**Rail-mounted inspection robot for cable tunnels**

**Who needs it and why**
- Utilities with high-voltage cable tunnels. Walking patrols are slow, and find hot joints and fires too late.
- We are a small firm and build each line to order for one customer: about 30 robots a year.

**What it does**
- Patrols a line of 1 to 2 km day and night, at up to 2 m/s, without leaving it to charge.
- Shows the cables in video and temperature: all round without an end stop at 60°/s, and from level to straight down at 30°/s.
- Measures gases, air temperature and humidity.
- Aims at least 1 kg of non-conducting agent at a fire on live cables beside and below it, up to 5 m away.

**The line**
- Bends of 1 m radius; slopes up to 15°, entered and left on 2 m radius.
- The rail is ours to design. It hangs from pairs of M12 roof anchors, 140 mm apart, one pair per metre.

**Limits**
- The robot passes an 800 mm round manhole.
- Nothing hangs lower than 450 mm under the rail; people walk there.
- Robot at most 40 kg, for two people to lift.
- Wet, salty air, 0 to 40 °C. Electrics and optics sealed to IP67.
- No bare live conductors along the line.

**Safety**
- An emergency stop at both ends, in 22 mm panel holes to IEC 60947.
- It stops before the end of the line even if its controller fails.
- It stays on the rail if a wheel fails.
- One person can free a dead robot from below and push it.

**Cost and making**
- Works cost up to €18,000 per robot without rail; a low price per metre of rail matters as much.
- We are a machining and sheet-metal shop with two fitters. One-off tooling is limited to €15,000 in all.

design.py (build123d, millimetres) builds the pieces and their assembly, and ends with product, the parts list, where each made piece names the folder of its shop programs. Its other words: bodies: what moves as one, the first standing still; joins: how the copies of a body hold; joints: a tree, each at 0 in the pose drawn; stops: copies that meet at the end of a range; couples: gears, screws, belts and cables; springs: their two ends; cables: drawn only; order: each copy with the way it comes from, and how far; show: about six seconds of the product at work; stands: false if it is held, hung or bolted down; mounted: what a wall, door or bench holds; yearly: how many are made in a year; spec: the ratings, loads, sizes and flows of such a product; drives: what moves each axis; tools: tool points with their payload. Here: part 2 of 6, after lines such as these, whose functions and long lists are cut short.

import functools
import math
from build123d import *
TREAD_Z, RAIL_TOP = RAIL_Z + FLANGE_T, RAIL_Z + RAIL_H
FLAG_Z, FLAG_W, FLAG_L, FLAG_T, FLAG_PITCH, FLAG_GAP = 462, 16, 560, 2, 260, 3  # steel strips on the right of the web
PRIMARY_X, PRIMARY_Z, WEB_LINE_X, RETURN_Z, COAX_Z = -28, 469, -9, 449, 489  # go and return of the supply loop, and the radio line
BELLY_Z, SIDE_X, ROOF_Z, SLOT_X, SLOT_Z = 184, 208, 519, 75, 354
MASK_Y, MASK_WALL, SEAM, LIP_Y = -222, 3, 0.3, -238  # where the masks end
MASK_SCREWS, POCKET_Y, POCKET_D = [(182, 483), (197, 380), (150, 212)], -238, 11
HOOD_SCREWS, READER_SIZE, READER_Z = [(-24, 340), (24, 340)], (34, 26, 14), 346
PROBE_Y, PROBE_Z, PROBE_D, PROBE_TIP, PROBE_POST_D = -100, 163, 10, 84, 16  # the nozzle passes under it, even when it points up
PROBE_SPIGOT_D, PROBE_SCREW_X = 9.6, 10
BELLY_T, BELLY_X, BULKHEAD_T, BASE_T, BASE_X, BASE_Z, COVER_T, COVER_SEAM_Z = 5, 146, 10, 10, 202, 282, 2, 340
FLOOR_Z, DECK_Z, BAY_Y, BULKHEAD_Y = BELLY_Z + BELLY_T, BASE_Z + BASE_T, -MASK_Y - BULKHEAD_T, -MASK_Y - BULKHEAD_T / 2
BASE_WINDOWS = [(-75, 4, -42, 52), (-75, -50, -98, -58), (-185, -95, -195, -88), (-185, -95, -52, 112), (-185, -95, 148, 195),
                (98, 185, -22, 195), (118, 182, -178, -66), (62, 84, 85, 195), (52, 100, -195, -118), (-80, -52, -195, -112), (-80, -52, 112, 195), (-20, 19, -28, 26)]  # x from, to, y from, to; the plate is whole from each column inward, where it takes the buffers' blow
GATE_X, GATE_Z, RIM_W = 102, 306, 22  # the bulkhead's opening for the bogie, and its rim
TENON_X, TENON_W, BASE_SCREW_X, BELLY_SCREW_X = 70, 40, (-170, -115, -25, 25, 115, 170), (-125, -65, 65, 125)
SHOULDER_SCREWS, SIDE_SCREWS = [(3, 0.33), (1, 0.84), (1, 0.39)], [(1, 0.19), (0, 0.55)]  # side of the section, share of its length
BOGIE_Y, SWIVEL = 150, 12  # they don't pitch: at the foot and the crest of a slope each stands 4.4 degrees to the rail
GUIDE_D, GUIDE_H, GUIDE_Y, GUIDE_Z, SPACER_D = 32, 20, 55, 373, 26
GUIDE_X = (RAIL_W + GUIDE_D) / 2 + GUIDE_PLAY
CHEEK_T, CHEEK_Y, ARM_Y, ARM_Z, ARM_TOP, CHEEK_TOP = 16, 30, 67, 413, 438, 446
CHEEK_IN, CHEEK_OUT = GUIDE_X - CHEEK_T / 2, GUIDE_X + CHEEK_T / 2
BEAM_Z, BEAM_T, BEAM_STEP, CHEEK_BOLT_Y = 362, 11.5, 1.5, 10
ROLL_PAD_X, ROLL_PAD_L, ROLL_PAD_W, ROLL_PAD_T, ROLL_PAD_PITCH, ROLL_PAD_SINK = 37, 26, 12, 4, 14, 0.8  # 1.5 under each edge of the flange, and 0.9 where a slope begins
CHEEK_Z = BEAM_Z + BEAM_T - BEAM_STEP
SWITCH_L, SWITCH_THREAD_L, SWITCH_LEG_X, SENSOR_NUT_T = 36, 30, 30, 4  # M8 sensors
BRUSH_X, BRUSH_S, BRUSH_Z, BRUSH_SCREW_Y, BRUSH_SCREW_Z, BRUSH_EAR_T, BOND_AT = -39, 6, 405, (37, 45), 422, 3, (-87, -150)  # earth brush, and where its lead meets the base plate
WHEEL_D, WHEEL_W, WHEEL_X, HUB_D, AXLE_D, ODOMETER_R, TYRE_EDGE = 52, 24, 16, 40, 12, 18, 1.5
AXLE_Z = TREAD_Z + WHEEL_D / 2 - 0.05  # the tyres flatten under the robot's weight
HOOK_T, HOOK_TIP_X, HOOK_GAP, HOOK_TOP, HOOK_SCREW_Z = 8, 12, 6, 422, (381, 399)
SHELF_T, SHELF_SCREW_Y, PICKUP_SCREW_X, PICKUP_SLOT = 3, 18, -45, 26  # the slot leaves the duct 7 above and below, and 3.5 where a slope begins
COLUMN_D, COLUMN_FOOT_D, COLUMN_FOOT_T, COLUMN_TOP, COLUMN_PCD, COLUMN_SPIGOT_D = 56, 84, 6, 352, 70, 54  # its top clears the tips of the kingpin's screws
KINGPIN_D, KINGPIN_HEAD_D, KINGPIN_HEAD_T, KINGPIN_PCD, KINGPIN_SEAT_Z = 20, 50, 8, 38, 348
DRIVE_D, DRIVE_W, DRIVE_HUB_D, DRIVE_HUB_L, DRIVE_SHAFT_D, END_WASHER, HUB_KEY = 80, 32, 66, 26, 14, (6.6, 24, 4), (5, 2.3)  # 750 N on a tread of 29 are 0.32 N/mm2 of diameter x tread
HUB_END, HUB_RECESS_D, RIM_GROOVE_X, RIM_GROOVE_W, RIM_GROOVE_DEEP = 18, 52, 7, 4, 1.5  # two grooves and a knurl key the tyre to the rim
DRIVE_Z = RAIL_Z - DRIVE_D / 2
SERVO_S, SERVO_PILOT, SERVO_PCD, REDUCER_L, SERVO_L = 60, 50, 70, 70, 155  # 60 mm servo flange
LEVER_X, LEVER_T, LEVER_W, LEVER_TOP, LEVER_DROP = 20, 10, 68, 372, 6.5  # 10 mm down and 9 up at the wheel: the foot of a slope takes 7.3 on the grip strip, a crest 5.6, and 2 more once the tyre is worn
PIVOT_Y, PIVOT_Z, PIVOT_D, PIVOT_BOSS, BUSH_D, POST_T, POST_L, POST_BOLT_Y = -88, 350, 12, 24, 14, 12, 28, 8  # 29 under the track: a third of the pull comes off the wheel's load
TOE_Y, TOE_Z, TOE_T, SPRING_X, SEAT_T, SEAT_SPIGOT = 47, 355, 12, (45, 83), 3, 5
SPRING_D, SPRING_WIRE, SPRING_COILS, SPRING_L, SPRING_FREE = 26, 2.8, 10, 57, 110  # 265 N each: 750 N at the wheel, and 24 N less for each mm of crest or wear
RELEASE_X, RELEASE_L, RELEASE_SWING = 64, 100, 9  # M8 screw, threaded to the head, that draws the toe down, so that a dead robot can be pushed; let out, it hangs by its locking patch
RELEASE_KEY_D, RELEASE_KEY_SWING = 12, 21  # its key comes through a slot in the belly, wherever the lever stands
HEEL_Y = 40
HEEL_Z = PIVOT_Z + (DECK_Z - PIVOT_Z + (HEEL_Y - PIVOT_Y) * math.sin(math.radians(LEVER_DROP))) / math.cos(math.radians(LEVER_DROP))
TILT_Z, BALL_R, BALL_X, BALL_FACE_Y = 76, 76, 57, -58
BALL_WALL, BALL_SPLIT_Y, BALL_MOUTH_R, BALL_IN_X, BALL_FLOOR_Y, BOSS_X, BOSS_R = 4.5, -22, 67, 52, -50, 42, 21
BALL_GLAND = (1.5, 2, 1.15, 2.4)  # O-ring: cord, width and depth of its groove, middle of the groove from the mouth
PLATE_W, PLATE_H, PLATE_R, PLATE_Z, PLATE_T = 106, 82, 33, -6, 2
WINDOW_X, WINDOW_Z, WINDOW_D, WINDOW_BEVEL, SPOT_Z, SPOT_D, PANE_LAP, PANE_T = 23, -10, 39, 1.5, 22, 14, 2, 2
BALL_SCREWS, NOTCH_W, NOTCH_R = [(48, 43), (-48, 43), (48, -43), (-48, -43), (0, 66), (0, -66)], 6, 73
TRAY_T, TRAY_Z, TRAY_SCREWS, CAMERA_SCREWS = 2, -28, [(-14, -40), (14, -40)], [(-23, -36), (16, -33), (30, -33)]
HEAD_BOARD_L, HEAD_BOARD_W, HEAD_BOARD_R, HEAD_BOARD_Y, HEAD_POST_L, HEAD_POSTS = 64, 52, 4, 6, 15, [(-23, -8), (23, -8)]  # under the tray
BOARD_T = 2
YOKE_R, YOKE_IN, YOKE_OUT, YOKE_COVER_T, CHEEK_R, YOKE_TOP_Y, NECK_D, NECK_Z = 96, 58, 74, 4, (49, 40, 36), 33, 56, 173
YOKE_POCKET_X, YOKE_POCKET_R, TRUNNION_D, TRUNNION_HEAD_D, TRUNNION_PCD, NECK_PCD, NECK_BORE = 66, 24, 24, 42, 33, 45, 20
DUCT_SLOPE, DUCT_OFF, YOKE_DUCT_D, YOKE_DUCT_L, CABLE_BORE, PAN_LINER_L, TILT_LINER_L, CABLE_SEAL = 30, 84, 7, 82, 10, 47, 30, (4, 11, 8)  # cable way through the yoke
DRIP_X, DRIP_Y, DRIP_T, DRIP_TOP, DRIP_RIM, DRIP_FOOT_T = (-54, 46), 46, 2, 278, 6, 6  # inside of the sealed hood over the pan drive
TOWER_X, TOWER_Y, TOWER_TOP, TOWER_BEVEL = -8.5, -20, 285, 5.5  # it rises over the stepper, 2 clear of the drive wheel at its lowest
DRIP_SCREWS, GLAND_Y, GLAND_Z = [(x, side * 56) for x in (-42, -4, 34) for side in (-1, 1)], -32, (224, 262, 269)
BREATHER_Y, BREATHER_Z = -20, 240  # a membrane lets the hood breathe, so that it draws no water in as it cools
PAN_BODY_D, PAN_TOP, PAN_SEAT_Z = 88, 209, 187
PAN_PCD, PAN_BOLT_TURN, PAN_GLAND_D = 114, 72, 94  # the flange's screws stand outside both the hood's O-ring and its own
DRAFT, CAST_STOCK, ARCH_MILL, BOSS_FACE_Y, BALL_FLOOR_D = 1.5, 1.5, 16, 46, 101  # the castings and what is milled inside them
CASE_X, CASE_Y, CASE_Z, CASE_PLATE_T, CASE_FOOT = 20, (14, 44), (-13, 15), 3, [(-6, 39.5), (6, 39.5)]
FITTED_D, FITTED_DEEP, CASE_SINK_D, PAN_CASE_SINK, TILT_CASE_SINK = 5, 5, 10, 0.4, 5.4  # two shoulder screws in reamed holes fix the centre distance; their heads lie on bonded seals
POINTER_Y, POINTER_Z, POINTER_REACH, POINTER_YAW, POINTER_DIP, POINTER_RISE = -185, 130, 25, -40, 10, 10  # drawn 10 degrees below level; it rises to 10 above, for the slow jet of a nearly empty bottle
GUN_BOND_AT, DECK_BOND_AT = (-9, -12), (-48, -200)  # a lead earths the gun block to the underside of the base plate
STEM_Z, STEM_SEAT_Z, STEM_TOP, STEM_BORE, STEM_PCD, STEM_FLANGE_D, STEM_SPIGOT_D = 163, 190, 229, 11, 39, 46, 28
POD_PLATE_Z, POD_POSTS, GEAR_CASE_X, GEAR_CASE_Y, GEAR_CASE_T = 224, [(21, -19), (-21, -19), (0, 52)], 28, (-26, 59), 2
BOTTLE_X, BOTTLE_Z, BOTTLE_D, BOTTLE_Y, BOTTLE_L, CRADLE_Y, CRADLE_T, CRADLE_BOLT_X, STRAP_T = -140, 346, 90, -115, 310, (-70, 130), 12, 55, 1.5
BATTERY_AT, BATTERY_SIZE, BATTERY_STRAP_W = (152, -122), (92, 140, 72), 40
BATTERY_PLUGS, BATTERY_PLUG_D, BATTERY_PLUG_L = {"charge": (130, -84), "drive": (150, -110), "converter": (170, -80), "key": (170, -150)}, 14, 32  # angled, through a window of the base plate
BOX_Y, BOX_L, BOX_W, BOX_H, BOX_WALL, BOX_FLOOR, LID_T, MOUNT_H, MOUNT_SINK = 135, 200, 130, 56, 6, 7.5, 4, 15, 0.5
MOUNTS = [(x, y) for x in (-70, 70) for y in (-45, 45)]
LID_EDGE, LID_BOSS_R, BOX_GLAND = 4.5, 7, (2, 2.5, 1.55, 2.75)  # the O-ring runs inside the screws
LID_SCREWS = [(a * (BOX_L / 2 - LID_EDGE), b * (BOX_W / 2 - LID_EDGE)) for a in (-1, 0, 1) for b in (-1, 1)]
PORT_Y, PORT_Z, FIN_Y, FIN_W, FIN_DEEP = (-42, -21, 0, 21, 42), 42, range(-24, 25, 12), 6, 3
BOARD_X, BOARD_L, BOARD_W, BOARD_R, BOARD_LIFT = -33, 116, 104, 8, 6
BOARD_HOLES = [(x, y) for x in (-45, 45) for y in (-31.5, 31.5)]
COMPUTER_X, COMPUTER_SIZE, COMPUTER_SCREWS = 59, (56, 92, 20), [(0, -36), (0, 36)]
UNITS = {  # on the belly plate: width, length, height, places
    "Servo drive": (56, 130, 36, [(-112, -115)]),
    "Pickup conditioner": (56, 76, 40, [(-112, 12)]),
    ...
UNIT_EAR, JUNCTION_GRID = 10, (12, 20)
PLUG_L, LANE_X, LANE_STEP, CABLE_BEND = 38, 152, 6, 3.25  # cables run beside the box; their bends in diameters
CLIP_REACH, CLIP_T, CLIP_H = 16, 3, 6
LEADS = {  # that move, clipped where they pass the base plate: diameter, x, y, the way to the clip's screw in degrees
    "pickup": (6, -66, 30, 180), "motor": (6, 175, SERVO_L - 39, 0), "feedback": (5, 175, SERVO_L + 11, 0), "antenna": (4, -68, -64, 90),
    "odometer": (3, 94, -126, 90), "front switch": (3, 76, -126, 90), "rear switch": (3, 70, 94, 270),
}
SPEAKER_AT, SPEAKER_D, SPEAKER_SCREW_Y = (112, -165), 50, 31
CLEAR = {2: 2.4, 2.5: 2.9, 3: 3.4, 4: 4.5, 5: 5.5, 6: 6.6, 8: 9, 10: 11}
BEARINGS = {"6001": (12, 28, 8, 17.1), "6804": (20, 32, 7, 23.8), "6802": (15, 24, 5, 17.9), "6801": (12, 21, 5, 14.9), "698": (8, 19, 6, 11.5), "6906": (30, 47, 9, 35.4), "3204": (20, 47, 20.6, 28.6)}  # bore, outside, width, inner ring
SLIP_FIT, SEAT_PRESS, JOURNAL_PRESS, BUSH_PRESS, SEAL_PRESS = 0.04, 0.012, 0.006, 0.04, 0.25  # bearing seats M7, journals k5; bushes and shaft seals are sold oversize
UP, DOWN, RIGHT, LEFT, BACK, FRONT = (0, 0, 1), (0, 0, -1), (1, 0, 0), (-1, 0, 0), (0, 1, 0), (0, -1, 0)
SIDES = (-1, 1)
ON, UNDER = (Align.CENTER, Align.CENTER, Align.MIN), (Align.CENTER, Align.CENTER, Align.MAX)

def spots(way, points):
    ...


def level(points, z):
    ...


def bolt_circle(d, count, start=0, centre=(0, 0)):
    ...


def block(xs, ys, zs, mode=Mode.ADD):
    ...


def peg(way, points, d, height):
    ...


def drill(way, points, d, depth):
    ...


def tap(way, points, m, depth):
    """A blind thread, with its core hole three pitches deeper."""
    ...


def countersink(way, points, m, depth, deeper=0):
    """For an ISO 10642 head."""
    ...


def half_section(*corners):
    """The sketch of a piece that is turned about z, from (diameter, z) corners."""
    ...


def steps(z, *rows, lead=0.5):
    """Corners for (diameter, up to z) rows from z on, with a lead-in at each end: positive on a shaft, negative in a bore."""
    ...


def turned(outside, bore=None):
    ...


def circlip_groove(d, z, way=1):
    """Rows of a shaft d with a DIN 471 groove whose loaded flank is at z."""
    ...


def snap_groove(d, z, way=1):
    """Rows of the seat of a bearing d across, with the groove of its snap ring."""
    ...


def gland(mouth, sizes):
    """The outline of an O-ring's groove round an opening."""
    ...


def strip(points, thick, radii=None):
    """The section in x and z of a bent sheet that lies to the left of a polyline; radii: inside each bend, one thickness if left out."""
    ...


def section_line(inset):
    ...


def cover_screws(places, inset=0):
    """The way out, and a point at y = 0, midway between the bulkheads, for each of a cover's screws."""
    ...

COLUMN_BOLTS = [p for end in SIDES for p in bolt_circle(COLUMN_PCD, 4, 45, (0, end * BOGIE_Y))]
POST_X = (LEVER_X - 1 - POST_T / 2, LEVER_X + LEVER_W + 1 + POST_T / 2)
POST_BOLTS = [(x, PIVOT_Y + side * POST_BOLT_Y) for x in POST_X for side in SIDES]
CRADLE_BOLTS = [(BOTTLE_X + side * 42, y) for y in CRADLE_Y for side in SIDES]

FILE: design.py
BATTERY_BOLTS = [(BATTERY_AT[0] + side * 12, BATTERY_AT[1] + end * (BATTERY_SIZE[1] / 2 + 10)) for end in SIDES for side in SIDES]
BELLY_SCREWS = [(x, end * (BULKHEAD_Y - 1)) for end in SIDES for x in BELLY_SCREW_X]
UNIT_SCREWS = [(x, y + end * (long + UNIT_EAR) / 2) for _, long, _, places in UNITS.values() for x, y in places for end in SIDES]
UNIT_SCREWS += [(SPEAKER_AT[0], SPEAKER_AT[1] + end * SPEAKER_SCREW_Y) for end in SIDES]
BOX_MOUNTS = [(x, BOX_Y + y) for x, y in MOUNTS]
STEM_SCREWS = bolt_circle(STEM_PCD, 4, 0, (0, POINTER_Y))
POD_POST_AT = [(x, POINTER_Y + y) for x, y in POD_POSTS]
PAN_BOLTS = [(side * x, y) for x, y in bolt_circle(PAN_PCD, 2, PAN_BOLT_TURN) for side in SIDES]
PROBE_SCREWS = [(side * PROBE_SCREW_X, PROBE_Y) for side in SIDES]
CLIP_SCREWS = [bolt_circle(2 * CLIP_REACH, 1, turn, (x, y))[0] for _, x, y, turn in LEADS.values()]


def make_base_plate():
    """Hangs from both swivels and carries the drive."""
    with BuildPart() as plate:
        with BuildSketch(Plane.XY.offset(BASE_Z)):
            RectangleRounded(2 * BASE_X, 2 * BAY_Y, 4)
            with GridLocations(2 * TENON_X, 0, 2, 1):
                RectangleRounded(TENON_W, 2 * (BAY_Y + BULKHEAD_T - 1), 2)
            for x0, x1, y0, y1 in BASE_WINDOWS:
                with Locations(((x0 + x1) / 2, (y0 + y1) / 2)):
                    RectangleRounded(x1 - x0, y1 - y0, 10, mode=Mode.SUBTRACT)
            with GridLocations(0, 2 * BOGIE_Y, 1, 2):
                Circle(COLUMN_SPIGOT_D / 2 + 0.2, mode=Mode.SUBTRACT)
            with Locations((RELEASE_X, TOE_Y)):
                SlotCenterToCenter(2 * RELEASE_SWING, CLEAR[8], rotation=90, mode=Mode.SUBTRACT)
        extrude(amount=BASE_T)
        drill(UP, level(COLUMN_BOLTS, DECK_Z), 5, BASE_T)
        drill(UP, level(POST_BOLTS + CRADLE_BOLTS, DECK_Z), CLEAR[5], BASE_T)
        drill(UP, level(BATTERY_BOLTS + CLIP_SCREWS + [(x, TOE_Y) for x in SPRING_X], DECK_Z), 4, BASE_T)
        drill(UP, [(*BOND_AT, DECK_Z)], 6, BASE_T)
        drill(UP, [(*DECK_BOND_AT, DECK_Z)], 3, BASE_T)
        for end in SIDES:
            tap((0, end, 0), [(x, end * BAY_Y, BASE_Z + BASE_T / 2) for x in BASE_SCREW_X], 4, 11)
    return plate.part


def make_belly_plate():
    gas = UNITS["Gas sensor head"][3][0]
    with BuildPart() as plate:
        with BuildSketch(Plane.XY.offset(BELLY_Z)):
            RectangleRounded(2 * BELLY_X, -2 * (MASK_Y + 0.1), 2)
            Circle(PAN_BODY_D / 2 + 0.2, mode=Mode.SUBTRACT)
            with Locations((0, POINTER_Y)):
                Circle(STEM_SPIGOT_D / 2 + 0.1, mode=Mode.SUBTRACT)
            with Locations((RELEASE_X, TOE_Y)):
                SlotCenterToCenter(2 * RELEASE_KEY_SWING, RELEASE_KEY_D, rotation=90, mode=Mode.SUBTRACT)
            with Locations(gas, SPEAKER_AT), GridLocations(0, 10, 1, 4):
                SlotOverall(32, 5, mode=Mode.SUBTRACT)
        extrude(amount=BELLY_T)
        with BuildSketch(Plane.XY.offset(BELLY_Z)):  # groove for the pan housing's O-ring
            Circle((PAN_GLAND_D + BOX_GLAND[1]) / 2)
            Circle((PAN_GLAND_D - BOX_GLAND[1]) / 2, mode=Mode.SUBTRACT)
        extrude(amount=BOX_GLAND[2], mode=Mode.SUBTRACT)
        countersink(DOWN, level(BELLY_SCREWS, BELLY_Z), 4, BELLY_T)
        countersink(DOWN, level(BOX_MOUNTS, BELLY_Z), 4, BELLY_T, MOUNT_SINK)
        drill(UP, level(PAN_BOLTS, FLOOR_Z), 5, BELLY_T)
        drill(UP, level(UNIT_SCREWS + DRIP_SCREWS, FLOOR_Z), 4, BELLY_T)
        drill(UP, level(STEM_SCREWS + POD_POST_AT, FLOOR_Z), 3, BELLY_T)
        drill(UP, level(PROBE_SCREWS, FLOOR_Z), CLEAR[3], BELLY_T)
        drill(UP, [(0, PROBE_Y, FLOOR_Z)], PROBE_SPIGOT_D + 0.4, BELLY_T)
    return plate.part


GLANDS = [(LEFT, (DRIP_X[0] - DRIP_T, GLAND_Y, z)) for z in GLAND_Z[:2]] + [(RIGHT, (DRIP_X[1] + DRIP_T, 0, GLAND_Z[2]))]
BREATHER = [(RIGHT, (DRIP_X[1] + DRIP_T, BREATHER_Y, BREATHER_Z))]


def drip_mouth(z, grow=0):
    with BuildSketch(Plane.XY.offset(z), mode=Mode.PRIVATE) as mouth:
        with Locations((sum(DRIP_X) / 2, 0)):
            RectangleRounded(DRIP_X[1] - DRIP_X[0] + 2 * grow, 2 * (DRIP_Y + grow), 4 + grow)
    return mouth.sketch


def drip_room(grow):
    """The room in the hood, or its outside."""
    left, right, top, bevel = DRIP_X[0] - grow, TOWER_X + grow, TOWER_TOP + grow, TOWER_BEVEL + 0.6 * grow
    with BuildPart(mode=Mode.PRIVATE) as room:
        with BuildSketch(Plane.XZ.offset(grow - TOWER_Y)):
            Polygon((left, FLOOR_Z), (right, FLOOR_Z), (right, top - bevel), (right - bevel, top), (left, top), align=None)
        extrude(amount=DRIP_Y - TOWER_Y + 2 * grow, dir=BACK)
        extrude(drip_mouth(FLOOR_Z, grow), amount=top - FLOOR_Z, mode=Mode.INTERSECT)
        extrude(drip_mouth(FLOOR_Z, grow), amount=DRIP_TOP + grow - FLOOR_Z)
    return room.part


def make_drip_cover():
    """Shuts stepper, belt, greased worm, encoder and slip ring in, on an O-ring; their leads leave through glands."""
    with BuildPart() as hood:
        with BuildSketch(Plane.XY.offset(FLOOR_Z)):
            add(drip_mouth(0, DRIP_RIM))
            for x, y in DRIP_SCREWS:
                SlotCenterPoint((x, y - math.copysign(3, y)), (x, y), 10)
        extrude(amount=DRIP_FOOT_T)
        add(drip_room(DRIP_T))
        add(drip_room(0), mode=Mode.SUBTRACT)
        extrude(gland(drip_mouth(FLOOR_Z), BOX_GLAND), amount=BOX_GLAND[2], dir=UP, mode=Mode.SUBTRACT)
        drill(UP, level(DRIP_SCREWS, FLOOR_Z + DRIP_FOOT_T), CLEAR[4], DRIP_FOOT_T)
        for way, point in GLANDS + BREATHER:
            drill(way, [point], 12.3, DRIP_T)
    return hood.part


def make_cable_gland():
    with BuildPart() as body:
        with BuildSketch():
            RegularPolygon(7.5, 6, major_radius=False)
        extrude(amount=3.5)
        revolve(turned([(12, -8), (12, 3.5), (15, 3.5), (15, 17), (10, 22)]), Axis.Z)
        drill(UP, [(0, 0, 22)], 4.2, 30)
    return body.part


def make_breather():
    with BuildPart() as vent:
        with BuildSketch():
            RegularPolygon(8, 6, major_radius=False)
        extrude(amount=3)
        revolve(turned([(12, -8), (12, 3), (15, 3), (15, 5), (13, 6)]), Axis.Z)
        drill(DOWN, [(0, 0, -8)], 6, 11)
    return vent.part


def make_cable_clip(d):
    """The lead passes along z; the screw stands on +x."""
    with BuildPart() as clip:
        with BuildSketch():
            SlotCenterPoint((CLIP_REACH / 2, 0), (CLIP_REACH, 0), 10)
        extrude(amount=CLIP_T)
        peg(UP, [(0, 0, 0)], 10, CLIP_H)
        drill(UP, [(0, 0, CLIP_H)], d, CLIP_H)
        block((-6, 0), (-0.35 * d, 0.35 * d), (0, CLIP_H), Mode.SUBTRACT)
        drill(UP, [(CLIP_REACH, 0, CLIP_T)], CLEAR[4], CLIP_T)
    return clip.part


def whole_section(inset):
    right = section_line(inset)[1:-1]
    return right + [(-x, z) for x, z in right[::-1]]


def make_bulkhead():
    """The front one; it carries the masks, the covers and the belly plate."""
    with BuildSketch() as windows:
        Polygon(*whole_section(COVER_T + RIM_W), align=None)
        with Locations((0, (BASE_Z + DECK_Z) / 2)):
            Rectangle(2 * SIDE_X, 2 * GATE_Z - BASE_Z - DECK_Z, mode=Mode.SUBTRACT)
        with Locations((0, GATE_Z)):
            Rectangle(2 * (GATE_X + RIM_W - 4), ROOF_Z, align=(Align.CENTER, Align.MIN), mode=Mode.SUBTRACT)
        with Locations((-BELLY_SCREW_X[2], BELLY_Z), (BELLY_SCREW_X[2], BELLY_Z)):
            Rectangle(12, BASE_Z - BELLY_Z, align=(Align.CENTER, Align.MIN), mode=Mode.SUBTRACT)
        fillet(windows.vertices(), 6)
    with BuildPart() as bulkhead:
        with BuildSketch(Plane.XZ.offset(BAY_Y)) as flat:
            Polygon(*whole_section(COVER_T), align=None)
            with Locations((0, FLOOR_Z)):
                Rectangle(2 * SIDE_X, 20, align=(Align.CENTER, Align.MAX), mode=Mode.SUBTRACT)
            with Locations((0, GATE_Z)):
                Rectangle(2 * GATE_X, ROOF_Z, align=(Align.CENTER, Align.MIN), mode=Mode.SUBTRACT)
            fillet(flat.vertices(), 5)
            add(windows.sketch, mode=Mode.SUBTRACT)
            with Locations((0, BASE_Z + BASE_T / 2)), GridLocations(2 * TENON_X, 0, 2, 1):
                Rectangle(TENON_W + 1, BASE_T + 0.6, mode=Mode.SUBTRACT)
        extrude(amount=BULKHEAD_T)
        drill(FRONT, [(x, MASK_Y, BASE_Z + BASE_T / 2) for x in BASE_SCREW_X], CLEAR[4], BULKHEAD_T)
        drill(FRONT, [(side * x, MASK_Y, z) for x, z in MASK_SCREWS for side in SIDES], 4, BULKHEAD_T)
        tap(DOWN, level(BELLY_SCREWS[:4], FLOOR_Z), 4, 12)
        for out, point in cover_screws(SHOULDER_SCREWS + SIDE_SCREWS, COVER_T):
            for side in SIDES:
                tap((side * out.X, 0, out.Z), [(side * point.X, -BULKHEAD_Y, point.Z)], 4, 9)
    return bulkhead.part


# ======== Bogie, about its swivel axis
ROLL_PAD_SCREWS = [(side * ROLL_PAD_PITCH / 2, 0) for side in SIDES]  # about the middle of a pad
ROLL_PAD_SCREW_AT = [(side * ROLL_PAD_X + x, y) for side in SIDES for x, y in ROLL_PAD_SCREWS]
BRUSH_SCREWS = [(-CHEEK_OUT - BRUSH_EAR_T, ARM_Y - y, BRUSH_SCREW_Z) for y in BRUSH_SCREW_Y]  # about the end of the cheek's arm
SWITCH_LINE = [(SWITCH_LEG_X, FLAG_Z - CHEEK_TOP + 10), (SWITCH_LEG_X, 0), (CHEEK_OUT, 0)]


def make_bogie_beam():
    top = BEAM_Z + BEAM_T
    with BuildPart() as beam:
        with BuildSketch(Plane.XY.offset(BEAM_Z)):
            RectangleRounded(2 * CHEEK_OUT, 2 * CHEEK_Y, 3)
        extrude(amount=BEAM_T)
        for side in SIDES:  # shoulders for the cheeks
            block((side * CHEEK_IN, side * CHEEK_OUT), (-CHEEK_Y, CHEEK_Y), (CHEEK_Z, top), Mode.SUBTRACT)
        drill(UP, [(0, 0, top)], 16, BEAM_T)
        countersink(UP, level(bolt_circle(KINGPIN_PCD, 4, 45), top), 5, BEAM_T)
        drill(UP, [(side * GUIDE_X, end * CHEEK_BOLT_Y, top) for side in SIDES for end in SIDES], CLEAR[6], BEAM_T)
        drill(UP, level(ROLL_PAD_SCREW_AT, top), 3, BEAM_T)
    return beam.part


def make_roll_pad():
    """Meets the flange when the robot is pushed sideways, before the pickup or a sensor meets anything."""
    with BuildPart() as pad:
        with BuildSketch():
            RectangleRounded(ROLL_PAD_L, ROLL_PAD_W, 3)
        extrude(amount=ROLL_PAD_T)
        countersink(UP, level(ROLL_PAD_SCREWS, ROLL_PAD_T), 3, ROLL_PAD_T, ROLL_PAD_SINK)
    return pad.part


def make_bogie_cheek():
    """The right one; its arms carry the guide rollers, and their ends meet the buffers."""
    half = [(CHEEK_Y, CHEEK_Z), (CHEEK_Y, ARM_Z), (ARM_Y, ARM_Z), (ARM_Y, ARM_TOP - 8), (ARM_Y - 14, ARM_TOP), (CHEEK_Y + 10, ARM_TOP), (CHEEK_Y, CHEEK_TOP)]
    with BuildPart() as cheek:
        with BuildSketch(Plane.YZ.offset(CHEEK_IN)) as outline:
            Polygon(*half, *[(-y, z) for y, z in half[::-1]], align=None)
            fillet([v for v in outline.vertices() if (abs(v.X), v.Y) in (half[1], half[5])], 6)
        extrude(amount=CHEEK_T)
        drill(RIGHT, [(CHEEK_OUT, 0, AXLE_Z)], AXLE_D, CHEEK_T)
        drill(RIGHT, [(CHEEK_OUT, 0, AXLE_Z + ODOMETER_R)], 8, CHEEK_T)
        tap(DOWN, [(GUIDE_X, end * CHEEK_BOLT_Y, CHEEK_Z) for end in SIDES], 6, 17)
        tap(DOWN, [(GUIDE_X, end * GUIDE_Y, ARM_Z) for end in SIDES], 8, 16)
        tap(UP, [(GUIDE_X, end * SHELF_SCREW_Y, CHEEK_TOP) for end in SIDES], 5, 10)
        for end in SIDES:
            tap((0, end, 0), [(GUIDE_X, end * CHEEK_Y, z) for z in HOOK_SCREW_Z], 5, 10)
        tap(RIGHT, [(CHEEK_OUT, y, BRUSH_SCREW_Z) for y in BRUSH_SCREW_Y], 3, 6.5)
    return cheek.part


def make_fall_hook():
    """Reaches over the flange, and touches nothing unless a wheel fails; countersunk on both faces, it fits either side."""
    low, high, root = HOOK_SCREW_Z[0] - 8, HOOK_SCREW_Z[1] + 8, CHEEK_IN - 4
    with BuildPart() as hook:
        with BuildSketch(Plane.XZ) as flat:
            Polygon((root, low), (CHEEK_OUT, low), (CHEEK_OUT, high), (CHEEK_IN - 1, high), (root - 12, HOOK_TOP), (HOOK_TIP_X, HOOK_TOP), (HOOK_TIP_X, TREAD_Z + HOOK_GAP), (root, TREAD_Z + HOOK_GAP), align=None)
            fillet(flat.vertices(), 2)
        extrude(amount=HOOK_T / 2, both=True)
        for end in SIDES:
            countersink((0, end, 0), [(GUIDE_X, end * HOOK_T / 2, z) for z in HOOK_SCREW_Z], 5, HOOK_T)
    return hook.part


def make_shelf():
    """Carries the pickup or the antenna on a left cheek."""
    with BuildPart() as shelf:
        with BuildSketch(), Locations((-CHEEK_OUT, 0)):
            RectangleRounded(CHEEK_OUT + PICKUP_SCREW_X + 9, 2 * CHEEK_Y, 3, align=(Align.MIN, Align.CENTER))
        extrude(amount=SHELF_T)
        drill(UP, [(-GUIDE_X, end * SHELF_SCREW_Y, SHELF_T) for end in SIDES], CLEAR[5], SHELF_T)
        with BuildSketch(), Locations((PICKUP_SCREW_X, 0)), GridLocations(0, 2 * SHELF_SCREW_Y, 1, 2):
            SlotCenterToCenter(3, CLEAR[4])
        extrude(amount=SHELF_T, mode=Mode.SUBTRACT)
    return shelf.part


def make_switch_bracket():
    """Holds an end switch on a right cheek, facing the web."""
    with BuildPart() as bracket:
        extrude(strip(SWITCH_LINE, SHELF_T), amount=SHELF_SCREW_Y + 7, both=True)
        drill(LEFT, [(SWITCH_LEG_X, 0, FLAG_Z - CHEEK_TOP)], 8.4, SHELF_T)
        drill(UP, [(GUIDE_X, end * SHELF_SCREW_Y, SHELF_T) for end in SIDES], CLEAR[5], SHELF_T)
    return bracket.part


def make_brush_holder():
    """A sprung arm before the front left cheek, whose end is y = 0; its ear lies on the cheek's side, out of the buffer's way."""
    tip, heel, ear = BRUSH_X + BRUSH_S / 2, 1 - SLOT_X, (-CHEEK_OUT - BRUSH_EAR_T, -CHEEK_OUT)
    with BuildPart() as holder:
        with BuildSketch(Plane.XZ.offset(2)):
            Polygon((heel, BRUSH_Z - 11), (tip - 12, BRUSH_Z), (tip, BRUSH_Z), (tip, BRUSH_Z + 9), (tip - 14, BRUSH_Z + 9), (heel, BRUSH_Z - 2), align=None)
        extrude(amount=BRUSH_S + 2)
        block(ear, (-BRUSH_S - 4, BRUSH_SCREWS[0][1] + 4), (ARM_Z + 1, BRUSH_SCREW_Z + 5))
        block(ear, (-BRUSH_S - 4, -2), (BRUSH_Z - 4, ARM_Z + 1))
        drill(LEFT, BRUSH_SCREWS, CLEAR[3], BRUSH_EAR_T)
    return holder.part


def make_earth_brush():
    with BuildPart() as brush:
        block((BRUSH_X - BRUSH_S / 2, BRUSH_X + BRUSH_S / 2), (-3 - BRUSH_S, -3), (TREAD_Z, BRUSH_Z))
    return brush.part


def make_pickup():
    gap = PRIMARY_Z - CHEEK_TOP - SHELF_T
    with BuildPart() as pickup:
        block((PICKUP_SCREW_X - 8, PRIMARY_X + 8), (-40, 40), (0, 2 * gap))
        block((PRIMARY_X - 10, 0), (-40, 40), (gap - PICKUP_SLOT / 2, gap + PICKUP_SLOT / 2), Mode.SUBTRACT)
        drill(DOWN, [(PICKUP_SCREW_X, end * SHELF_SCREW_Y, 0) for end in SIDES], 4, 8)
    return pickup.part


def make_antenna():
    with BuildPart() as antenna:
        block((PICKUP_SCREW_X - 6, PICKUP_SCREW_X + 6), (-40, 40), (0, 43))
        fillet(antenna.edges().filter_by(Axis.X).group_by(Axis.Z)[-1], 6)
        drill(DOWN, [(PICKUP_SCREW_X, end * SHELF_SCREW_Y, 0) for end in SIDES], 4, 8)
    return antenna.part


def make_proximity_switch():
    with BuildPart() as switch:
        revolve(turned(steps(0, (8, SWITCH_THREAD_L), (6.5, SWITCH_L), lead=0)), Axis.Z)
    return switch.part


# Load wheel: z runs outward from the middle of the rail
WHEEL_SEAT = (WHEEL_X + 4, WHEEL_X + 4 + 2 * BEARINGS["6001"][2])


def make_wheel_axle():
    end = CHEEK_OUT + 16
    with BuildPart() as axle:
        rows = [*circlip_groove(AXLE_D, WHEEL_SEAT[0], -1), (AXLE_D, WHEEL_SEAT[1]), (16, CHEEK_IN), (AXLE_D - SLIP_FIT, CHEEK_OUT - 3), (8, CHEEK_OUT), (10, end)]
        revolve(turned(steps(WHEEL_X + 0.5, *rows, lead=0.8)), Axis.Z)
    return axle.part


def make_wheel_hub():
    seat = BEARINGS["6001"][1]
    with BuildPart() as hub:
        bore = steps(WHEEL_X, *snap_groove(seat, WHEEL_SEAT[0], -1), (seat - SEAT_PRESS, WHEEL_SEAT[1]), (seat - 4, WHEEL_X + WHEEL_W), lead=-0.5)
        revolve(turned(steps(WHEEL_X, (HUB_D, WHEEL_X + WHEEL_W), lead=0), bore), Axis.Z)
    return hub.part


def make_wheel_tyre():
    with BuildPart() as ring:
        revolve(turned(steps(WHEEL_X, (WHEEL_D, WHEEL_X + WHEEL_W), lead=TYRE_EDGE), steps(WHEEL_X, (HUB_D, WHEEL_X + WHEEL_W), lead=0)), Axis.Z)
    return ring.part


def make_odometer_ring():
    with BuildPart() as ring:
        revolve(turned(steps(0, (HUB_D, 1.5), lead=0), steps(0, (HUB_D - 8, 1.5), lead=0)), Axis.Z)
    return ring.part


def make_guide_roller():
    with BuildPart() as roller:
        revolve(turned(steps(0, (GUIDE_D, GUIDE_H), lead=1), steps(0, (14.2, GUIDE_H), lead=0)), Axis.Z)
    return roller.part


def make_guide_sleeve():
    with BuildPart() as sleeve:
        revolve(turned(steps(-1, (14, GUIDE_H + 1), lead=0), steps(-1, (8.1, GUIDE_H + 1), lead=0)), Axis.Z)
    return sleeve.part


def make_guide_spacer():
    low = GUIDE_Z + GUIDE_H + 1
    with BuildPart() as spacer:
        revolve(turned(steps(low, (SPACER_D, ARM_Z)), steps(low, (8.2, ARM_Z), lead=-0.4)), Axis.Z)
    return spacer.part


KINGPIN_NUT_Z = KINGPIN_SEAT_Z - BEARINGS["3204"][2]


def make_column():
    seat, low = BEARINGS["3204"][1], DECK_Z - 5
    with BuildPart() as column:
        outside = steps(low, (COLUMN_SPIGOT_D, DECK_Z), (COLUMN_FOOT_D, DECK_Z + COLUMN_FOOT_T), (COLUMN_D, COLUMN_TOP))
        revolve(turned(outside, steps(low, *snap_groove(seat, KINGPIN_NUT_Z, -1), (seat - SEAT_PRESS, KINGPIN_SEAT_Z), (seat - 8, COLUMN_TOP), lead=-0.5)), Axis.Z)
        drill(UP, level(bolt_circle(COLUMN_PCD, 4, 45), DECK_Z + COLUMN_FOOT_T), CLEAR[5], COLUMN_FOOT_T)
    return column.part


def make_kingpin():
    head = BEAM_Z - KINGPIN_HEAD_T
    with BuildPart() as pin:
        rows = [(16, KINGPIN_NUT_Z - 3), (13, KINGPIN_NUT_Z + 1), (KINGPIN_D, KINGPIN_SEAT_Z), (27, head), (KINGPIN_HEAD_D, BEAM_Z), (16 - SLIP_FIT, BEAM_Z + 6)]
        revolve(turned(steps(KINGPIN_NUT_Z - 24, *rows, lead=1)), Axis.Z)
        drill(UP, level(bolt_circle(KINGPIN_PCD, 4, 45), BEAM_Z), 5, KINGPIN_HEAD_T)
    return pin.part


# ======== Travel drive
SERVO_SCREWS = bolt_circle(SERVO_PCD, 4, 45, (0, DRIVE_Z))
SERVO_X = LEVER_X + LEVER_T
HUB_START = HUB_END - DRIVE_HUB_L
RIM_ROWS = [row for side in SIDES for row in ((DRIVE_HUB_D, side * RIM_GROOVE_X - RIM_GROOVE_W / 2), (DRIVE_HUB_D - 2 * RIM_GROOVE_DEEP, side * RIM_GROOVE_X + RIM_GROOVE_W / 2))] + [(DRIVE_HUB_D, DRIVE_W / 2)]
SPRING_Z = DECK_Z + SEAT_T

def make_drive_lever():
    """Swings on its pivot; the springs lift its toe, and its heel stops it on the base plate."""
    nose, tail = PIVOT_Y - PIVOT_BOSS / 2 - 2, TOE_Y + 14
    with BuildPart() as lever:
        with BuildSketch(Plane.YZ.offset(LEVER_X)) as web:
            Polygon((nose, PIVOT_Z - 14), (-34, HEEL_Z), (HEEL_Y, HEEL_Z), (tail, TOE_Z - 8), (tail, TOE_Z + TOE_T + 2), (30, LEVER_TOP), (-32, LEVER_TOP), (nose, PIVOT_Z + 14), align=None)
            fillet([v for v in web.vertices() if v.X != HEEL_Y], 9)
        extrude(amount=LEVER_T)
        peg(RIGHT, [(LEVER_X, PIVOT_Y, PIVOT_Z)], PIVOT_BOSS, LEVER_W)
        with BuildSketch(Plane.YZ.offset(LEVER_X)), Locations((TOE_Y, TOE_Z + TOE_T / 2)):
            RectangleRounded(22, TOE_T, 2)
        extrude(amount=LEVER_W)
        drill(LEFT, [(LEVER_X, PIVOT_Y, PIVOT_Z)], BUSH_D, LEVER_W)
        drill(LEFT, [(LEVER_X, 0, DRIVE_Z)], SERVO_PILOT, LEVER_T)
        countersink(LEFT, [(LEVER_X, y, z) for y, z in SERVO_SCREWS], 5, LEVER_T)
        drill(UP, [(x, TOE_Y, TOE_Z + TOE_T) for x in SPRING_X], 4, TOE_T)
        drill(UP, [(RELEASE_X, TOE_Y, TOE_Z + TOE_T)], 8, TOE_T)
    return lever.part


def make_pivot_post():
    with BuildPart() as post:
        block((-POST_T / 2, POST_T / 2), (-POST_L / 2, POST_L / 2), (DECK_Z, PIVOT_Z + 11))
        fillet(post.edges().filter_by(Axis.X).group_by(Axis.Z)[-1], 8)
        drill(RIGHT, [(POST_T / 2, 0, PIVOT_Z)], PIVOT_D, POST_T)
        tap(DOWN, [(0, side * POST_BOLT_Y, DECK_Z) for side in SIDES], 5, 12)
    return post.part


PIN_ENDS = (POST_X[0] - POST_T / 2, POST_X[1] + POST_T / 2)


def make_pivot_pin():
    d = PIVOT_D - SLIP_FIT
    with BuildPart() as pin:
        rows = [*circlip_groove(PIVOT_D, PIN_ENDS[0], -1), *circlip_groove(PIVOT_D, PIN_ENDS[1]), (d, PIN_ENDS[1] + 3)]
        revolve(turned(steps(PIN_ENDS[0] - 3, *[(min(v, d), z) for v, z in rows])), Axis.Z)
    return pin.part


def make_pivot_bush():
    with BuildPart() as bush:
        revolve(turned(steps(-12, (BUSH_D + BUSH_PRESS, 0), (20, 0.9), lead=0), steps(-12, (PIVOT_D, 0.9), lead=0)), Axis.Z)
    return bush.part


def make_spring():
    with BuildPart() as spring:
        revolve(turned(steps(0, (SPRING_D, SPRING_L), lead=0), steps(0, (SPRING_D - 2 * SPRING_WIRE, SPRING_L), lead=0)), Axis.Z)
    return spring.part


def make_spring_seat():
    with BuildPart() as seat:
        revolve(turned(steps(0, (SPRING_D + 1, SEAT_T), (SPRING_D - 2 * SPRING_WIRE - 0.6, SEAT_T + SEAT_SPIGOT)), steps(0, (CLEAR[4], SEAT_T + SEAT_SPIGOT), lead=0)), Axis.Z)
    return seat.part


def make_drive_hub():
    with BuildPart() as hub:
        revolve(turned(steps(-DRIVE_W / 2, *RIM_ROWS, (26, HUB_END), lead=0), steps(-DRIVE_W / 2, (HUB_RECESS_D, HUB_START), (DRIVE_SHAFT_D, HUB_END), lead=-0.5)), Axis.Z)
        block((-HUB_KEY[0] / 2, HUB_KEY[0] / 2), (0, DRIVE_SHAFT_D / 2 + HUB_KEY[1]), (-DRIVE_W, DRIVE_HUB_L), Mode.SUBTRACT)  # DIN 6885
    return hub.part


def make_drive_tyre():
    with BuildPart() as ring:
        revolve(turned(steps(-DRIVE_W / 2, (DRIVE_D, DRIVE_W / 2), lead=TYRE_EDGE), steps(-DRIVE_W / 2, *RIM_ROWS, lead=0)), Axis.Z)
    return ring.part


def make_reducer():
    """About the wheel's axis."""
    half, head = SERVO_S / 2, SERVO_X + REDUCER_L
    with BuildPart() as reducer:
        block((SERVO_X, SERVO_X + 14), (-half, half), (-half, half))
        block((head, head + SERVO_S), (-half, half), (-half, half))
        chamfer(reducer.edges().filter_by(Axis.X), 1.5)
        peg(RIGHT, [(SERVO_X, 0, 0)], SERVO_S - 2, REDUCER_L)
        peg(LEFT, [(SERVO_X, 0, 0)], SERVO_PILOT - SLIP_FIT, 3)
        drill(LEFT, [(SERVO_X - 3, 0, 0)], 17.1, 23)
        drill(LEFT, [(SERVO_X, y, z - DRIVE_Z) for y, z in SERVO_SCREWS], 5, 12)
    return reducer.part


def make_servo_motor():
    half, x = SERVO_S / 2, SERVO_X + REDUCER_L + SERVO_S / 2
    with BuildPart() as motor:
        block((x - half, x + half), (half, half + SERVO_L), (-half, half))
        chamfer(motor.edges().filter_by(Axis.Y), 6)
        for y in (SERVO_L - 50, SERVO_L):  # sockets for power, and for brake and encoder
            block((x - 10, x + 10), (y, y + 22), (half, half + 14))
    return motor.part


def make_servo_output():
    """Along the wheel's axis, with its key."""
    with BuildPart() as shaft:
        revolve(turned(steps(HUB_START + 1, (DRIVE_SHAFT_D - 0.01, HUB_END), (17, SERVO_X + 20))), Axis.Z)
        block((-2.49, 2.49), (0, DRIVE_SHAFT_D / 2 + 2), (HUB_END - 22, HUB_END - 2))
        drill(DOWN, [(0, 0, HUB_START + 1)], 6, 16)
    return shaft.part


# ======== Extinguisher and battery
CRADLE_TOP, CRADLE_X = -12, CRADLE_BOLT_X + 6  # about the bottle's axis
BOTTLE_STRAP = [(-CRADLE_X, CRADLE_TOP + 0.5), (-BOTTLE_D / 2, CRADLE_TOP + 0.5), (-BOTTLE_D / 2, BOTTLE_D / 2)]
BOTTLE_STRAP += [(-x, z) for x, z in BOTTLE_STRAP[::-1]]
BOTTLE_STRAP_RADII = (STRAP_T, BOTTLE_D / 2, BOTTLE_D / 2, STRAP_T)
BATTERY_STRAP = [(-BATTERY_SIZE[1] / 2 - 17, 0.5), (-BATTERY_SIZE[1] / 2, 0.5), (-BATTERY_SIZE[1] / 2, BATTERY_SIZE[2])]
BATTERY_STRAP += [(-x, z) for x, z in BATTERY_STRAP[::-1]]


def make_cradle():
    with BuildPart() as cradle:
        with BuildSketch(Plane.XZ) as flat:
            with Locations((0, CRADLE_TOP)):
                Rectangle(2 * CRADLE_X, BOTTLE_Z + CRADLE_TOP - DECK_Z, align=(Align.CENTER, Align.MAX))
            Circle(BOTTLE_D / 2, mode=Mode.SUBTRACT)
            fillet(flat.vertices(), 1.5)
        extrude(amount=CRADLE_T / 2, both=True)
        tap(UP, [(side * CRADLE_BOLT_X, 0, CRADLE_TOP) for side in SIDES], 4, 11)
        tap(DOWN, [(x - BOTTLE_X, 0, DECK_Z - BOTTLE_Z) for x, _ in CRADLE_BOLTS[:2]], 5, 12)
    return cradle.part


def make_bottle_strap():
    with BuildPart() as strap:
        extrude(strip(BOTTLE_STRAP, STRAP_T, BOTTLE_STRAP_RADII), amount=8, both=True)
        drill(DOWN, [(side * CRADLE_BOLT_X, 0, BOTTLE_STRAP[0][1]) for side in SIDES], CLEAR[4], STRAP_T)
    return strap.part


def make_bottle():
    with BuildPart() as bottle:
        Cylinder(BOTTLE_D / 2, BOTTLE_L, align=UNDER)
        fillet(bottle.edges().group_by(Axis.Z)[-1], 30)
        fillet(bottle.edges().group_by(Axis.Z)[0], 12)
        drill(UP, [(0, 0, 0)], 18, 14)  # M18 x 1.5
    return bottle.part


def make_valve():
    with BuildPart() as valve:
        revolve(turned(steps(-12, (18, 0), (28, 14), (32, 42), (12, 52), lead=0)), Axis.Z)
        block((-14, 14), (12, 46), (14, 42))  # solenoid
        peg(LEFT, [(-12, 0, 28)], 22, 14)  # pressure gauge
    return valve.part


def make_battery():
    with BuildPart() as battery:
        Box(*BATTERY_SIZE, align=ON)
        fillet(battery.edges().filter_by(Axis.X), 4)
        peg(DOWN, [(x - BATTERY_AT[0], y - BATTERY_AT[1], 0) for x, y in BATTERY_PLUGS.values()], BATTERY_PLUG_D, BATTERY_PLUG_L)
    return battery.part


def make_battery_strap():
    with BuildPart() as strap:
        extrude(strip(BATTERY_STRAP, STRAP_T), amount=BATTERY_STRAP_W / 2, both=True)
        drill(DOWN, [(y - BATTERY_AT[1], x - BATTERY_AT[0], BATTERY_STRAP[0][1]) for x, y in BATTERY_BOLTS], CLEAR[4], STRAP_T)
    return strap.part


# ======== Control box, about the middle of its underside
BOX_POSTS = [(BOARD_X + x, y) for x, y in BOARD_HOLES] + [(COMPUTER_X + x, y) for x, y in COMPUTER_SCREWS]
BOARD_Z = BOX_FLOOR + BOARD_LIFT


def box_mouth(z):
    with BuildSketch(Plane.XY.offset(z), mode=Mode.PRIVATE) as mouth:
        Rectangle(BOX_L - 2 * BOX_WALL, BOX_W - 2 * BOX_WALL)
        with Locations(*LID_SCREWS):
            Circle(LID_BOSS_R, mode=Mode.SUBTRACT)
        fillet(mouth.vertices(), 6.5)
    return mouth.sketch


def make_control_box():
    with BuildPart() as box:
        with BuildSketch():
            RectangleRounded(BOX_L, BOX_W, LID_EDGE)
        extrude(amount=BOX_H)
        extrude(box_mouth(BOX_FLOOR), amount=BOX_H, mode=Mode.SUBTRACT)
        extrude(gland(box_mouth(BOX_H), BOX_GLAND), amount=BOX_GLAND[2], dir=DOWN, mode=Mode.SUBTRACT)
        peg(UP, level(BOX_POSTS, BOX_FLOOR), 7, BOARD_LIFT)
        tap(UP, level(BOX_POSTS, BOARD_Z), 3, 7)
        tap(UP, level(LID_SCREWS, BOX_H), 4, 10)
        drill(DOWN, level(MOUNTS, 0), CLEAR[4], BOX_FLOOR)
        for y in FIN_Y:  # cooling ribs
            block((-BOX_L, BOX_L), (y - FIN_W / 2, y + FIN_W / 2), (0, FIN_DEEP), Mode.SUBTRACT)
        for side in SIDES:  # M16 x 1.5 for the sockets
            drill((side, 0, 0), [(side * BOX_L / 2, y, PORT_Z) for y in PORT_Y], 16, BOX_WALL)
    return box.part


def make_box_lid():
    with BuildPart() as lid:
        with BuildSketch():
            RectangleRounded(BOX_L, BOX_W, LID_EDGE)
        extrude(amount=LID_T)
        drill(UP, level(LID_SCREWS, LID_T), CLEAR[4], LID_T)
    return lid.part


def make_control_board():
    with BuildPart() as board:
        with BuildSketch():
            RectangleRounded(BOARD_L, BOARD_W, BOARD_R)
        extrude(amount=BOARD_T)
        drill(UP, level(BOARD_HOLES, BOARD_T), 3.2, BOARD_T)
    return board.part


def make_computer():
    wide, long, high = COMPUTER_SIZE
    with BuildPart() as computer:
        Box(wide, long, 2, align=ON)
        Box(wide, long - 30, high, align=ON)
        with Locations((0, 0, high)), GridLocations(7, 0, 7, 1):
            Box(3, long, 6, align=UNDER, mode=Mode.SUBTRACT)
        drill(UP, level(COMPUTER_SCREWS, 2), CLEAR[3], 2)
    return computer.part


def make_socket(d=12):
    with BuildPart() as socket:
        revolve(turned(steps(-12, (16, 0), (19, 3), (d, 13), lead=0)), Axis.Z)
    return socket.part


def make_plug(d=12):
    with BuildPart() as plug:
        revolve(half_section((d, 5), (15, 5), (15, 17), (13, 17), (13, 30), (9, PLUG_L), (0, PLUG_L), (0, 13), (d, 13)), Axis.Z)
    return plug.part


def make_mount_rubber():
    with BuildPart() as rubber:
        revolve(half_section((0, 4.5), (7, 4.5), (7, 1.5), (15, 1.5), (14, MOUNT_H / 2), (15, MOUNT_H - 1.5), (7, MOUNT_H - 1.5), (7, MOUNT_H - 4.5), (0, MOUNT_H - 4.5)), Axis.Z)
    return rubber.part


def make_mount_plate():
    with BuildPart() as plate:
        revolve(half_section((4, 0), (15, 0), (15, 1.5), (7, 1.5), (7, 4.5), (0, 4.5), (0, 4), (4, 4)), Axis.Z)
    return plate.part


def make_unit(name):
    """A sealed module with an ear at each end."""
    wide, long, high, _ = UNITS[name]
    with BuildPart() as unit:
        Box(wide, long, high, align=ON)
        chamfer(unit.edges().group_by(Axis.Z)[-1], 2)
        Box(min(wide, 30), long + 2 * UNIT_EAR, 2, align=ON)
        drill(UP, [(0, end * (long + UNIT_EAR) / 2, 2) for end in SIDES], CLEAR[4], 2)
        if name == "Junction block":
            with Locations((0, 0, high)), GridLocations(*JUNCTION_GRID, 2, 4):  # M8 plugs
                Cylinder(4.5, 12, align=ON)
        elif wide > 30:
            for side in SIDES:
                with Locations((side * wide / 2, 0, high / 2)), GridLocations(0, 8, 1, long // 8 - 1):
                    Box(6, 4, high - 10, mode=Mode.SUBTRACT)
    return unit.part


def make_speaker():
    with BuildPart() as speaker:
        with BuildSketch():
            Circle(SPEAKER_D / 2)
            SlotCenterToCenter(2 * SPEAKER_SCREW_Y, 11, rotation=90)
        extrude(amount=2)
        revolve(half_section((0, 2), (SPEAKER_D, 2), (SPEAKER_D - 20, 10), (SPEAKER_D - 20, 18), (0, 18)), Axis.Z)
        revolve(half_section((0, 0), (SPEAKER_D - 5, 0), (12, 7), (0, 7)), Axis.Z, mode=Mode.SUBTRACT)
        drill(UP, [(0, end * SPEAKER_SCREW_Y, 2) for end in SIDES], CLEAR[4], 2)
    return speaker.part


def make_tag_reader():
    with BuildPart() as reader:
        Box(*READER_SIZE)
    return reader.part


# ======== Camera ball, about its middle
def ball_mouth(y):
    """The opening of both halves, less their screw bosses."""
    with BuildSketch(Plane.XZ.offset(-y), mode=Mode.PRIVATE) as mouth:
        Circle(BALL_MOUTH_R)
        Rectangle(2 * BALL_IN_X, 2 * BALL_R, mode=Mode.INTERSECT)
        with Locations(*BALL_SCREWS):
            Circle(6.5, mode=Mode.SUBTRACT)
        fillet(mouth.vertices(), 5)
    return mouth.sketch


def ball_skin(y0, y1, flat=BALL_X):
    with BuildPart(mode=Mode.PRIVATE) as skin:
        Sphere(BALL_R, rotation=(0, 90, 0))
        block((-flat, flat), (y0, y1), (-BALL_R - 1, BALL_R + 1), Mode.INTERSECT)
    return skin.part


def ball_room(y0, y1):
    with BuildPart(mode=Mode.PRIVATE) as room:
        extrude(ball_mouth(y0), amount=y1 - y0, dir=BACK)
        with BuildPart(mode=Mode.INTERSECT):
            Sphere(BALL_R - BALL_WALL, rotation=(0, 90, 0))
            block((-BALL_R, BALL_R), (BALL_SPLIT_Y - 2, 0), (-BALL_R, BALL_R))
    return room.part


def plate_outline(y, grow=0):
    with BuildSketch(Plane.XZ.offset(-y), mode=Mode.PRIVATE) as outline:
        with Locations((0, PLATE_Z)):
            RectangleRounded(PLATE_W + 2 * grow, PLATE_H + 2 * grow, PLATE_R + grow)
    return outline.sketch


WINDOWS = [(-WINDOW_X, WINDOW_Z, WINDOW_D), (WINDOW_X, WINDOW_Z, WINDOW_D), (0, SPOT_Z, SPOT_D)]
BALL_SCREW_Y = BALL_SPLIT_Y - 8


def ball_front_skin(y0, y1, flat):
    with BuildPart(mode=Mode.PRIVATE) as half:
        add(ball_skin(y0, y1, flat))
        loft([plate_outline(y0, 2), plate_outline(BALL_SPLIT_Y - 10, 3)])
        block((-flat, flat), (y0, y1), (-BALL_R, BALL_R), Mode.INTERSECT)
    return half.part


def make_ball_front():
    with BuildPart() as half:
        add(ball_front_skin(BALL_FACE_Y, BALL_SPLIT_Y, BALL_X))
        add(ball_room(BALL_FLOOR_Y + CAST_STOCK, 0), mode=Mode.SUBTRACT)
        drill(BACK, [(0, BALL_SPLIT_Y, 0)], BALL_FLOOR_D, BALL_SPLIT_Y - BALL_FLOOR_Y)
        extrude(plate_outline(BALL_FACE_Y, 0.6), amount=PLATE_T, dir=BACK, mode=Mode.SUBTRACT)
        for x, z, d in WINDOWS:
            drill(FRONT, [(x, BALL_FACE_Y, z)], d + 2 * PANE_LAP + 1, PLATE_T + PANE_T)
            drill(FRONT, [(x, BALL_FACE_Y, z)], d, BALL_FLOOR_Y - BALL_FACE_Y)
        drill(FRONT, [(x, BALL_FACE_Y, z) for x, z in TRAY_SCREWS], 3, BALL_FLOOR_Y - BALL_FACE_Y)  # the bonded face plate seals them
        with BuildSketch(Plane.XZ.offset(-BALL_SCREW_Y)):  # notches for the screws' heads
            for screw in map(Vector, BALL_SCREWS):
                SlotCenterPoint(screw.normalized() * NOTCH_R, screw, NOTCH_W)
        extrude(amount=BALL_SCREW_Y - BALL_FACE_Y, mode=Mode.SUBTRACT)
        drill(BACK, [(x, BALL_SPLIT_Y, z) for x, z in BALL_SCREWS], CLEAR[3], 10)
    return half.part


def ball_back_room(y0):
    with BuildPart(mode=Mode.PRIVATE) as room:
        add(ball_room(y0, BALL_R))
        with BuildSketch(Plane.XZ.offset(-y0)) as between:  # the bearing bosses run back as ribs
            Rectangle(2 * BALL_IN_X, 2 * BALL_R)
            with Locations((-BOSS_X - 10, 0), (BOSS_X - CAST_STOCK + 10, 0)):
                Rectangle(20, 2 * BOSS_R, mode=Mode.SUBTRACT)
            fillet([v for v in between.vertices() if abs(v.Y) < BALL_R / 2 and abs(v.X) > BOSS_X + 1], 3)
        extrude(amount=BALL_R - y0, dir=BACK, mode=Mode.INTERSECT)
    return room.part


def make_ball_back():
    _, outside, wide, _ = BEARINGS["6804"]
    with BuildPart() as half:
        add(ball_skin(BALL_SPLIT_Y, BALL_R + 1))
        add(ball_back_room(BALL_SPLIT_Y - 1), mode=Mode.SUBTRACT)
        block((0, BOSS_X), (BALL_SPLIT_Y, BOSS_FACE_Y), (-BOSS_R - 1, BOSS_R + 1), Mode.SUBTRACT)  # seat of the worm case
        for side in SIDES:
            drill((side, 0, 0), [(side * BALL_X, 0, 0)], outside - SEAT_PRESS, wide + 6)
            drill((side, 0, 0), [(side * BALL_X, 0, 0)], outside - 3, BALL_X - BOSS_X)
            with Locations(*spots((side, 0, 0), [(side * BALL_X, 0, 0)])):
                Cone(outside / 2 - 0.1, outside / 2 + 0.5, 0.6, align=UNDER, mode=Mode.SUBTRACT)
        drill(RIGHT, [(BALL_X, y, x) for x, y in CASE_FOOT], FITTED_D, BALL_X - BOSS_X)
        drill(RIGHT, [(BALL_X, y, x) for x, y in CASE_FOOT], CASE_SINK_D, TILT_CASE_SINK)
        extrude(gland(ball_mouth(BALL_SPLIT_Y), BALL_GLAND), amount=BALL_GLAND[2], dir=BACK, mode=Mode.SUBTRACT)
        tap(FRONT, [(x, BALL_SPLIT_Y, z) for x, z in BALL_SCREWS], 3, 8)
    return half.part


def make_face_plate():
    with BuildPart() as plate:
        with BuildSketch():
            with Locations((0, PLATE_Z)):
                RectangleRounded(PLATE_W, PLATE_H, PLATE_R)
            for x, z, d in WINDOWS:
                with Locations((x, z)):
                    Circle(d / 2, mode=Mode.SUBTRACT)
        extrude(amount=PLATE_T)
        chamfer([edge for edge in plate.edges().group_by(Axis.Z)[-1].filter_by(GeomType.CIRCLE) if edge.radius == WINDOW_D / 2], WINDOW_BEVEL)
    return plate.part


def make_pane(d):
    with BuildPart() as pane:
        Cylinder(d / 2 + PANE_LAP, PANE_T, align=ON)
    return pane.part


TRAY_LINE = [(-BALL_FLOOR_Y, TRAY_Z - 17), (-BALL_FLOOR_Y, TRAY_Z), (0, TRAY_Z)]  # its x is the ball's -y


def make_camera_tray():
    with BuildPart() as tray:
        extrude(strip(TRAY_LINE, TRAY_T), amount=36, both=True)
        for side in SIDES:  # the flange is narrower, to clear the shell
            block((-BALL_FLOOR_Y - 10, -BALL_FLOOR_Y), (side * 20, side * 36), (TRAY_Z - 17, TRAY_Z), Mode.SUBTRACT)
        drill(RIGHT, [(-BALL_FLOOR_Y, x, z) for x, z in TRAY_SCREWS], CLEAR[3], TRAY_T)
        drill(UP, [(-y, x, TRAY_Z) for x, y in CAMERA_SCREWS + HEAD_POSTS], CLEAR[3], TRAY_T)  # the left post screws into the video camera, the right one into a nut
    return tray.part


def make_head_board():
    with BuildPart() as board:
        with BuildSketch():
            RectangleRounded(HEAD_BOARD_L, HEAD_BOARD_W, HEAD_BOARD_R)
        extrude(amount=BOARD_T)
        drill(UP, [(x, y - HEAD_BOARD_Y, BOARD_T) for x, y in HEAD_POSTS], 3.2, BOARD_T)
    return board.part


def make_video_camera():
    with BuildPart() as camera:
        block((-WINDOW_X - 17, -WINDOW_X + 17), (-42, 6), (TRAY_Z, WINDOW_Z + 18))
        peg(FRONT, [(-WINDOW_X, -42, WINDOW_Z)], 33, 10)
        drill(FRONT, [(-WINDOW_X, -52, WINDOW_Z)], 26, 1.5)
        drill(DOWN, level([CAMERA_SCREWS[0], HEAD_POSTS[0]], TRAY_Z), 3, 5)
    return camera.part


def make_thermal_camera():
    with BuildPart() as camera:
        block((WINDOW_X - 14, WINDOW_X + 14), (-39, -24), (TRAY_Z, WINDOW_Z + 14))
        peg(FRONT, [(WINDOW_X, -39, WINDOW_Z)], 27, 13)
        drill(FRONT, [(WINDOW_X, -52, WINDOW_Z)], 21, 1.5)
        drill(DOWN, level(CAMERA_SCREWS[1:], TRAY_Z), 3, 5)
    return camera.part


def make_spot_lamp():
    with BuildPart() as lamp:
        revolve(turned(steps(-10, (SPOT_D + 3, 0), (SPOT_D - 0.2, 3), lead=0)), Axis.Z)
    return lamp.part


# ======== Yoke, about the middle of the ball
def yoke_side(x, r):
    """The outline seen along the tilt axis: round below, narrowing toward the neck."""
    top = (YOKE_TOP_Y - CHEEK_R[0] + r, YOKE_R + 2)
    turn = math.atan2(top[1], top[0]) - math.acos(r / math.hypot(*top))
    y, z = r * math.cos(turn), r * math.sin(turn)
    with BuildSketch(Plane.YZ.offset(x), mode=Mode.PRIVATE) as outline:
        with BuildLine():
            ThreePointArc((-y, z), (0, -r), (y, z))
            Polyline((y, z), top, (-top[0], top[1]), (-y, z))
        make_face()
    return outline.sketch


def yoke_cast(stock=0):
    """The yoke as it is poured, with draft toward the parting at y = 0; stock: left on its outer faces and its neck."""
    slope = math.tan(math.radians(DRAFT))
    with BuildPart(mode=Mode.PRIVATE) as yoke:
        outer = CHEEK_R[1] - 2 * stock * (CHEEK_R[0] - CHEEK_R[1]) / (YOKE_OUT - YOKE_IN)
        loft([yoke_side(-YOKE_OUT - 2 * stock, outer), yoke_side(-YOKE_IN, CHEEK_R[0]), yoke_side(YOKE_IN, CHEEK_R[0]), yoke_side(YOKE_OUT + 2 * stock, outer)], ruled=True)
        Sphere(YOKE_R, rotation=(0, 90, 0), mode=Mode.INTERSECT)
        peg(UP, [(0, 0, BALL_R - 5)], NECK_D, NECK_Z - TILT_Z - BALL_R + 5 + 2 * stock)
        fillet([edge for edge in yoke.edges().filter_by(GeomType.CIRCLE) if abs(edge.radius - NECK_D / 2) < 0.01 and edge.center().Z < YOKE_R], 2)
        with BuildPart(mode=Mode.SUBTRACT):  # the arch
            with Locations(*spots(FRONT, [(0, 0, 0)]), *spots(BACK, [(0, 0, 0)])):
                Cone(BALL_R + 2, BALL_R + 2 + 60 * slope, 60, align=ON)
            with BuildSketch(Plane.XY.offset(-YOKE_R)):
                right = [(YOKE_IN - 2 * CAST_STOCK + abs(y) * slope, y) for y in (-60, 0, 60)]
                Polygon(*right, *[(-x, y) for x, y in right[::-1]], align=None)
            extrude(amount=2 * YOKE_R, mode=Mode.INTERSECT)
    return yoke.part


def duct_point(x):
    """Where the yoke's cable duct passes x."""
    return (x, 0, (DUCT_OFF - x * math.sin(math.radians(DUCT_SLOPE))) / math.cos(math.radians(DUCT_SLOPE)))


ARCH_X = YOKE_IN - ARCH_MILL / 2
ARCH_Z = math.sqrt((BALL_R + 1.5 - ARCH_MILL / 2) ** 2 - ARCH_X**2)


def yoke_pocket(x):
    """For a trunnion's head and the cable that leaves it."""
    with BuildSketch(Plane.YZ.offset(x), mode=Mode.PRIVATE) as pocket:
        Circle(YOKE_POCKET_R)
        SlotCenterPoint((0, 24), (0, 48), 16)
        fillet([v for v in pocket.vertices() if 15 < v.Y < YOKE_POCKET_R], 4)
    return pocket.sketch
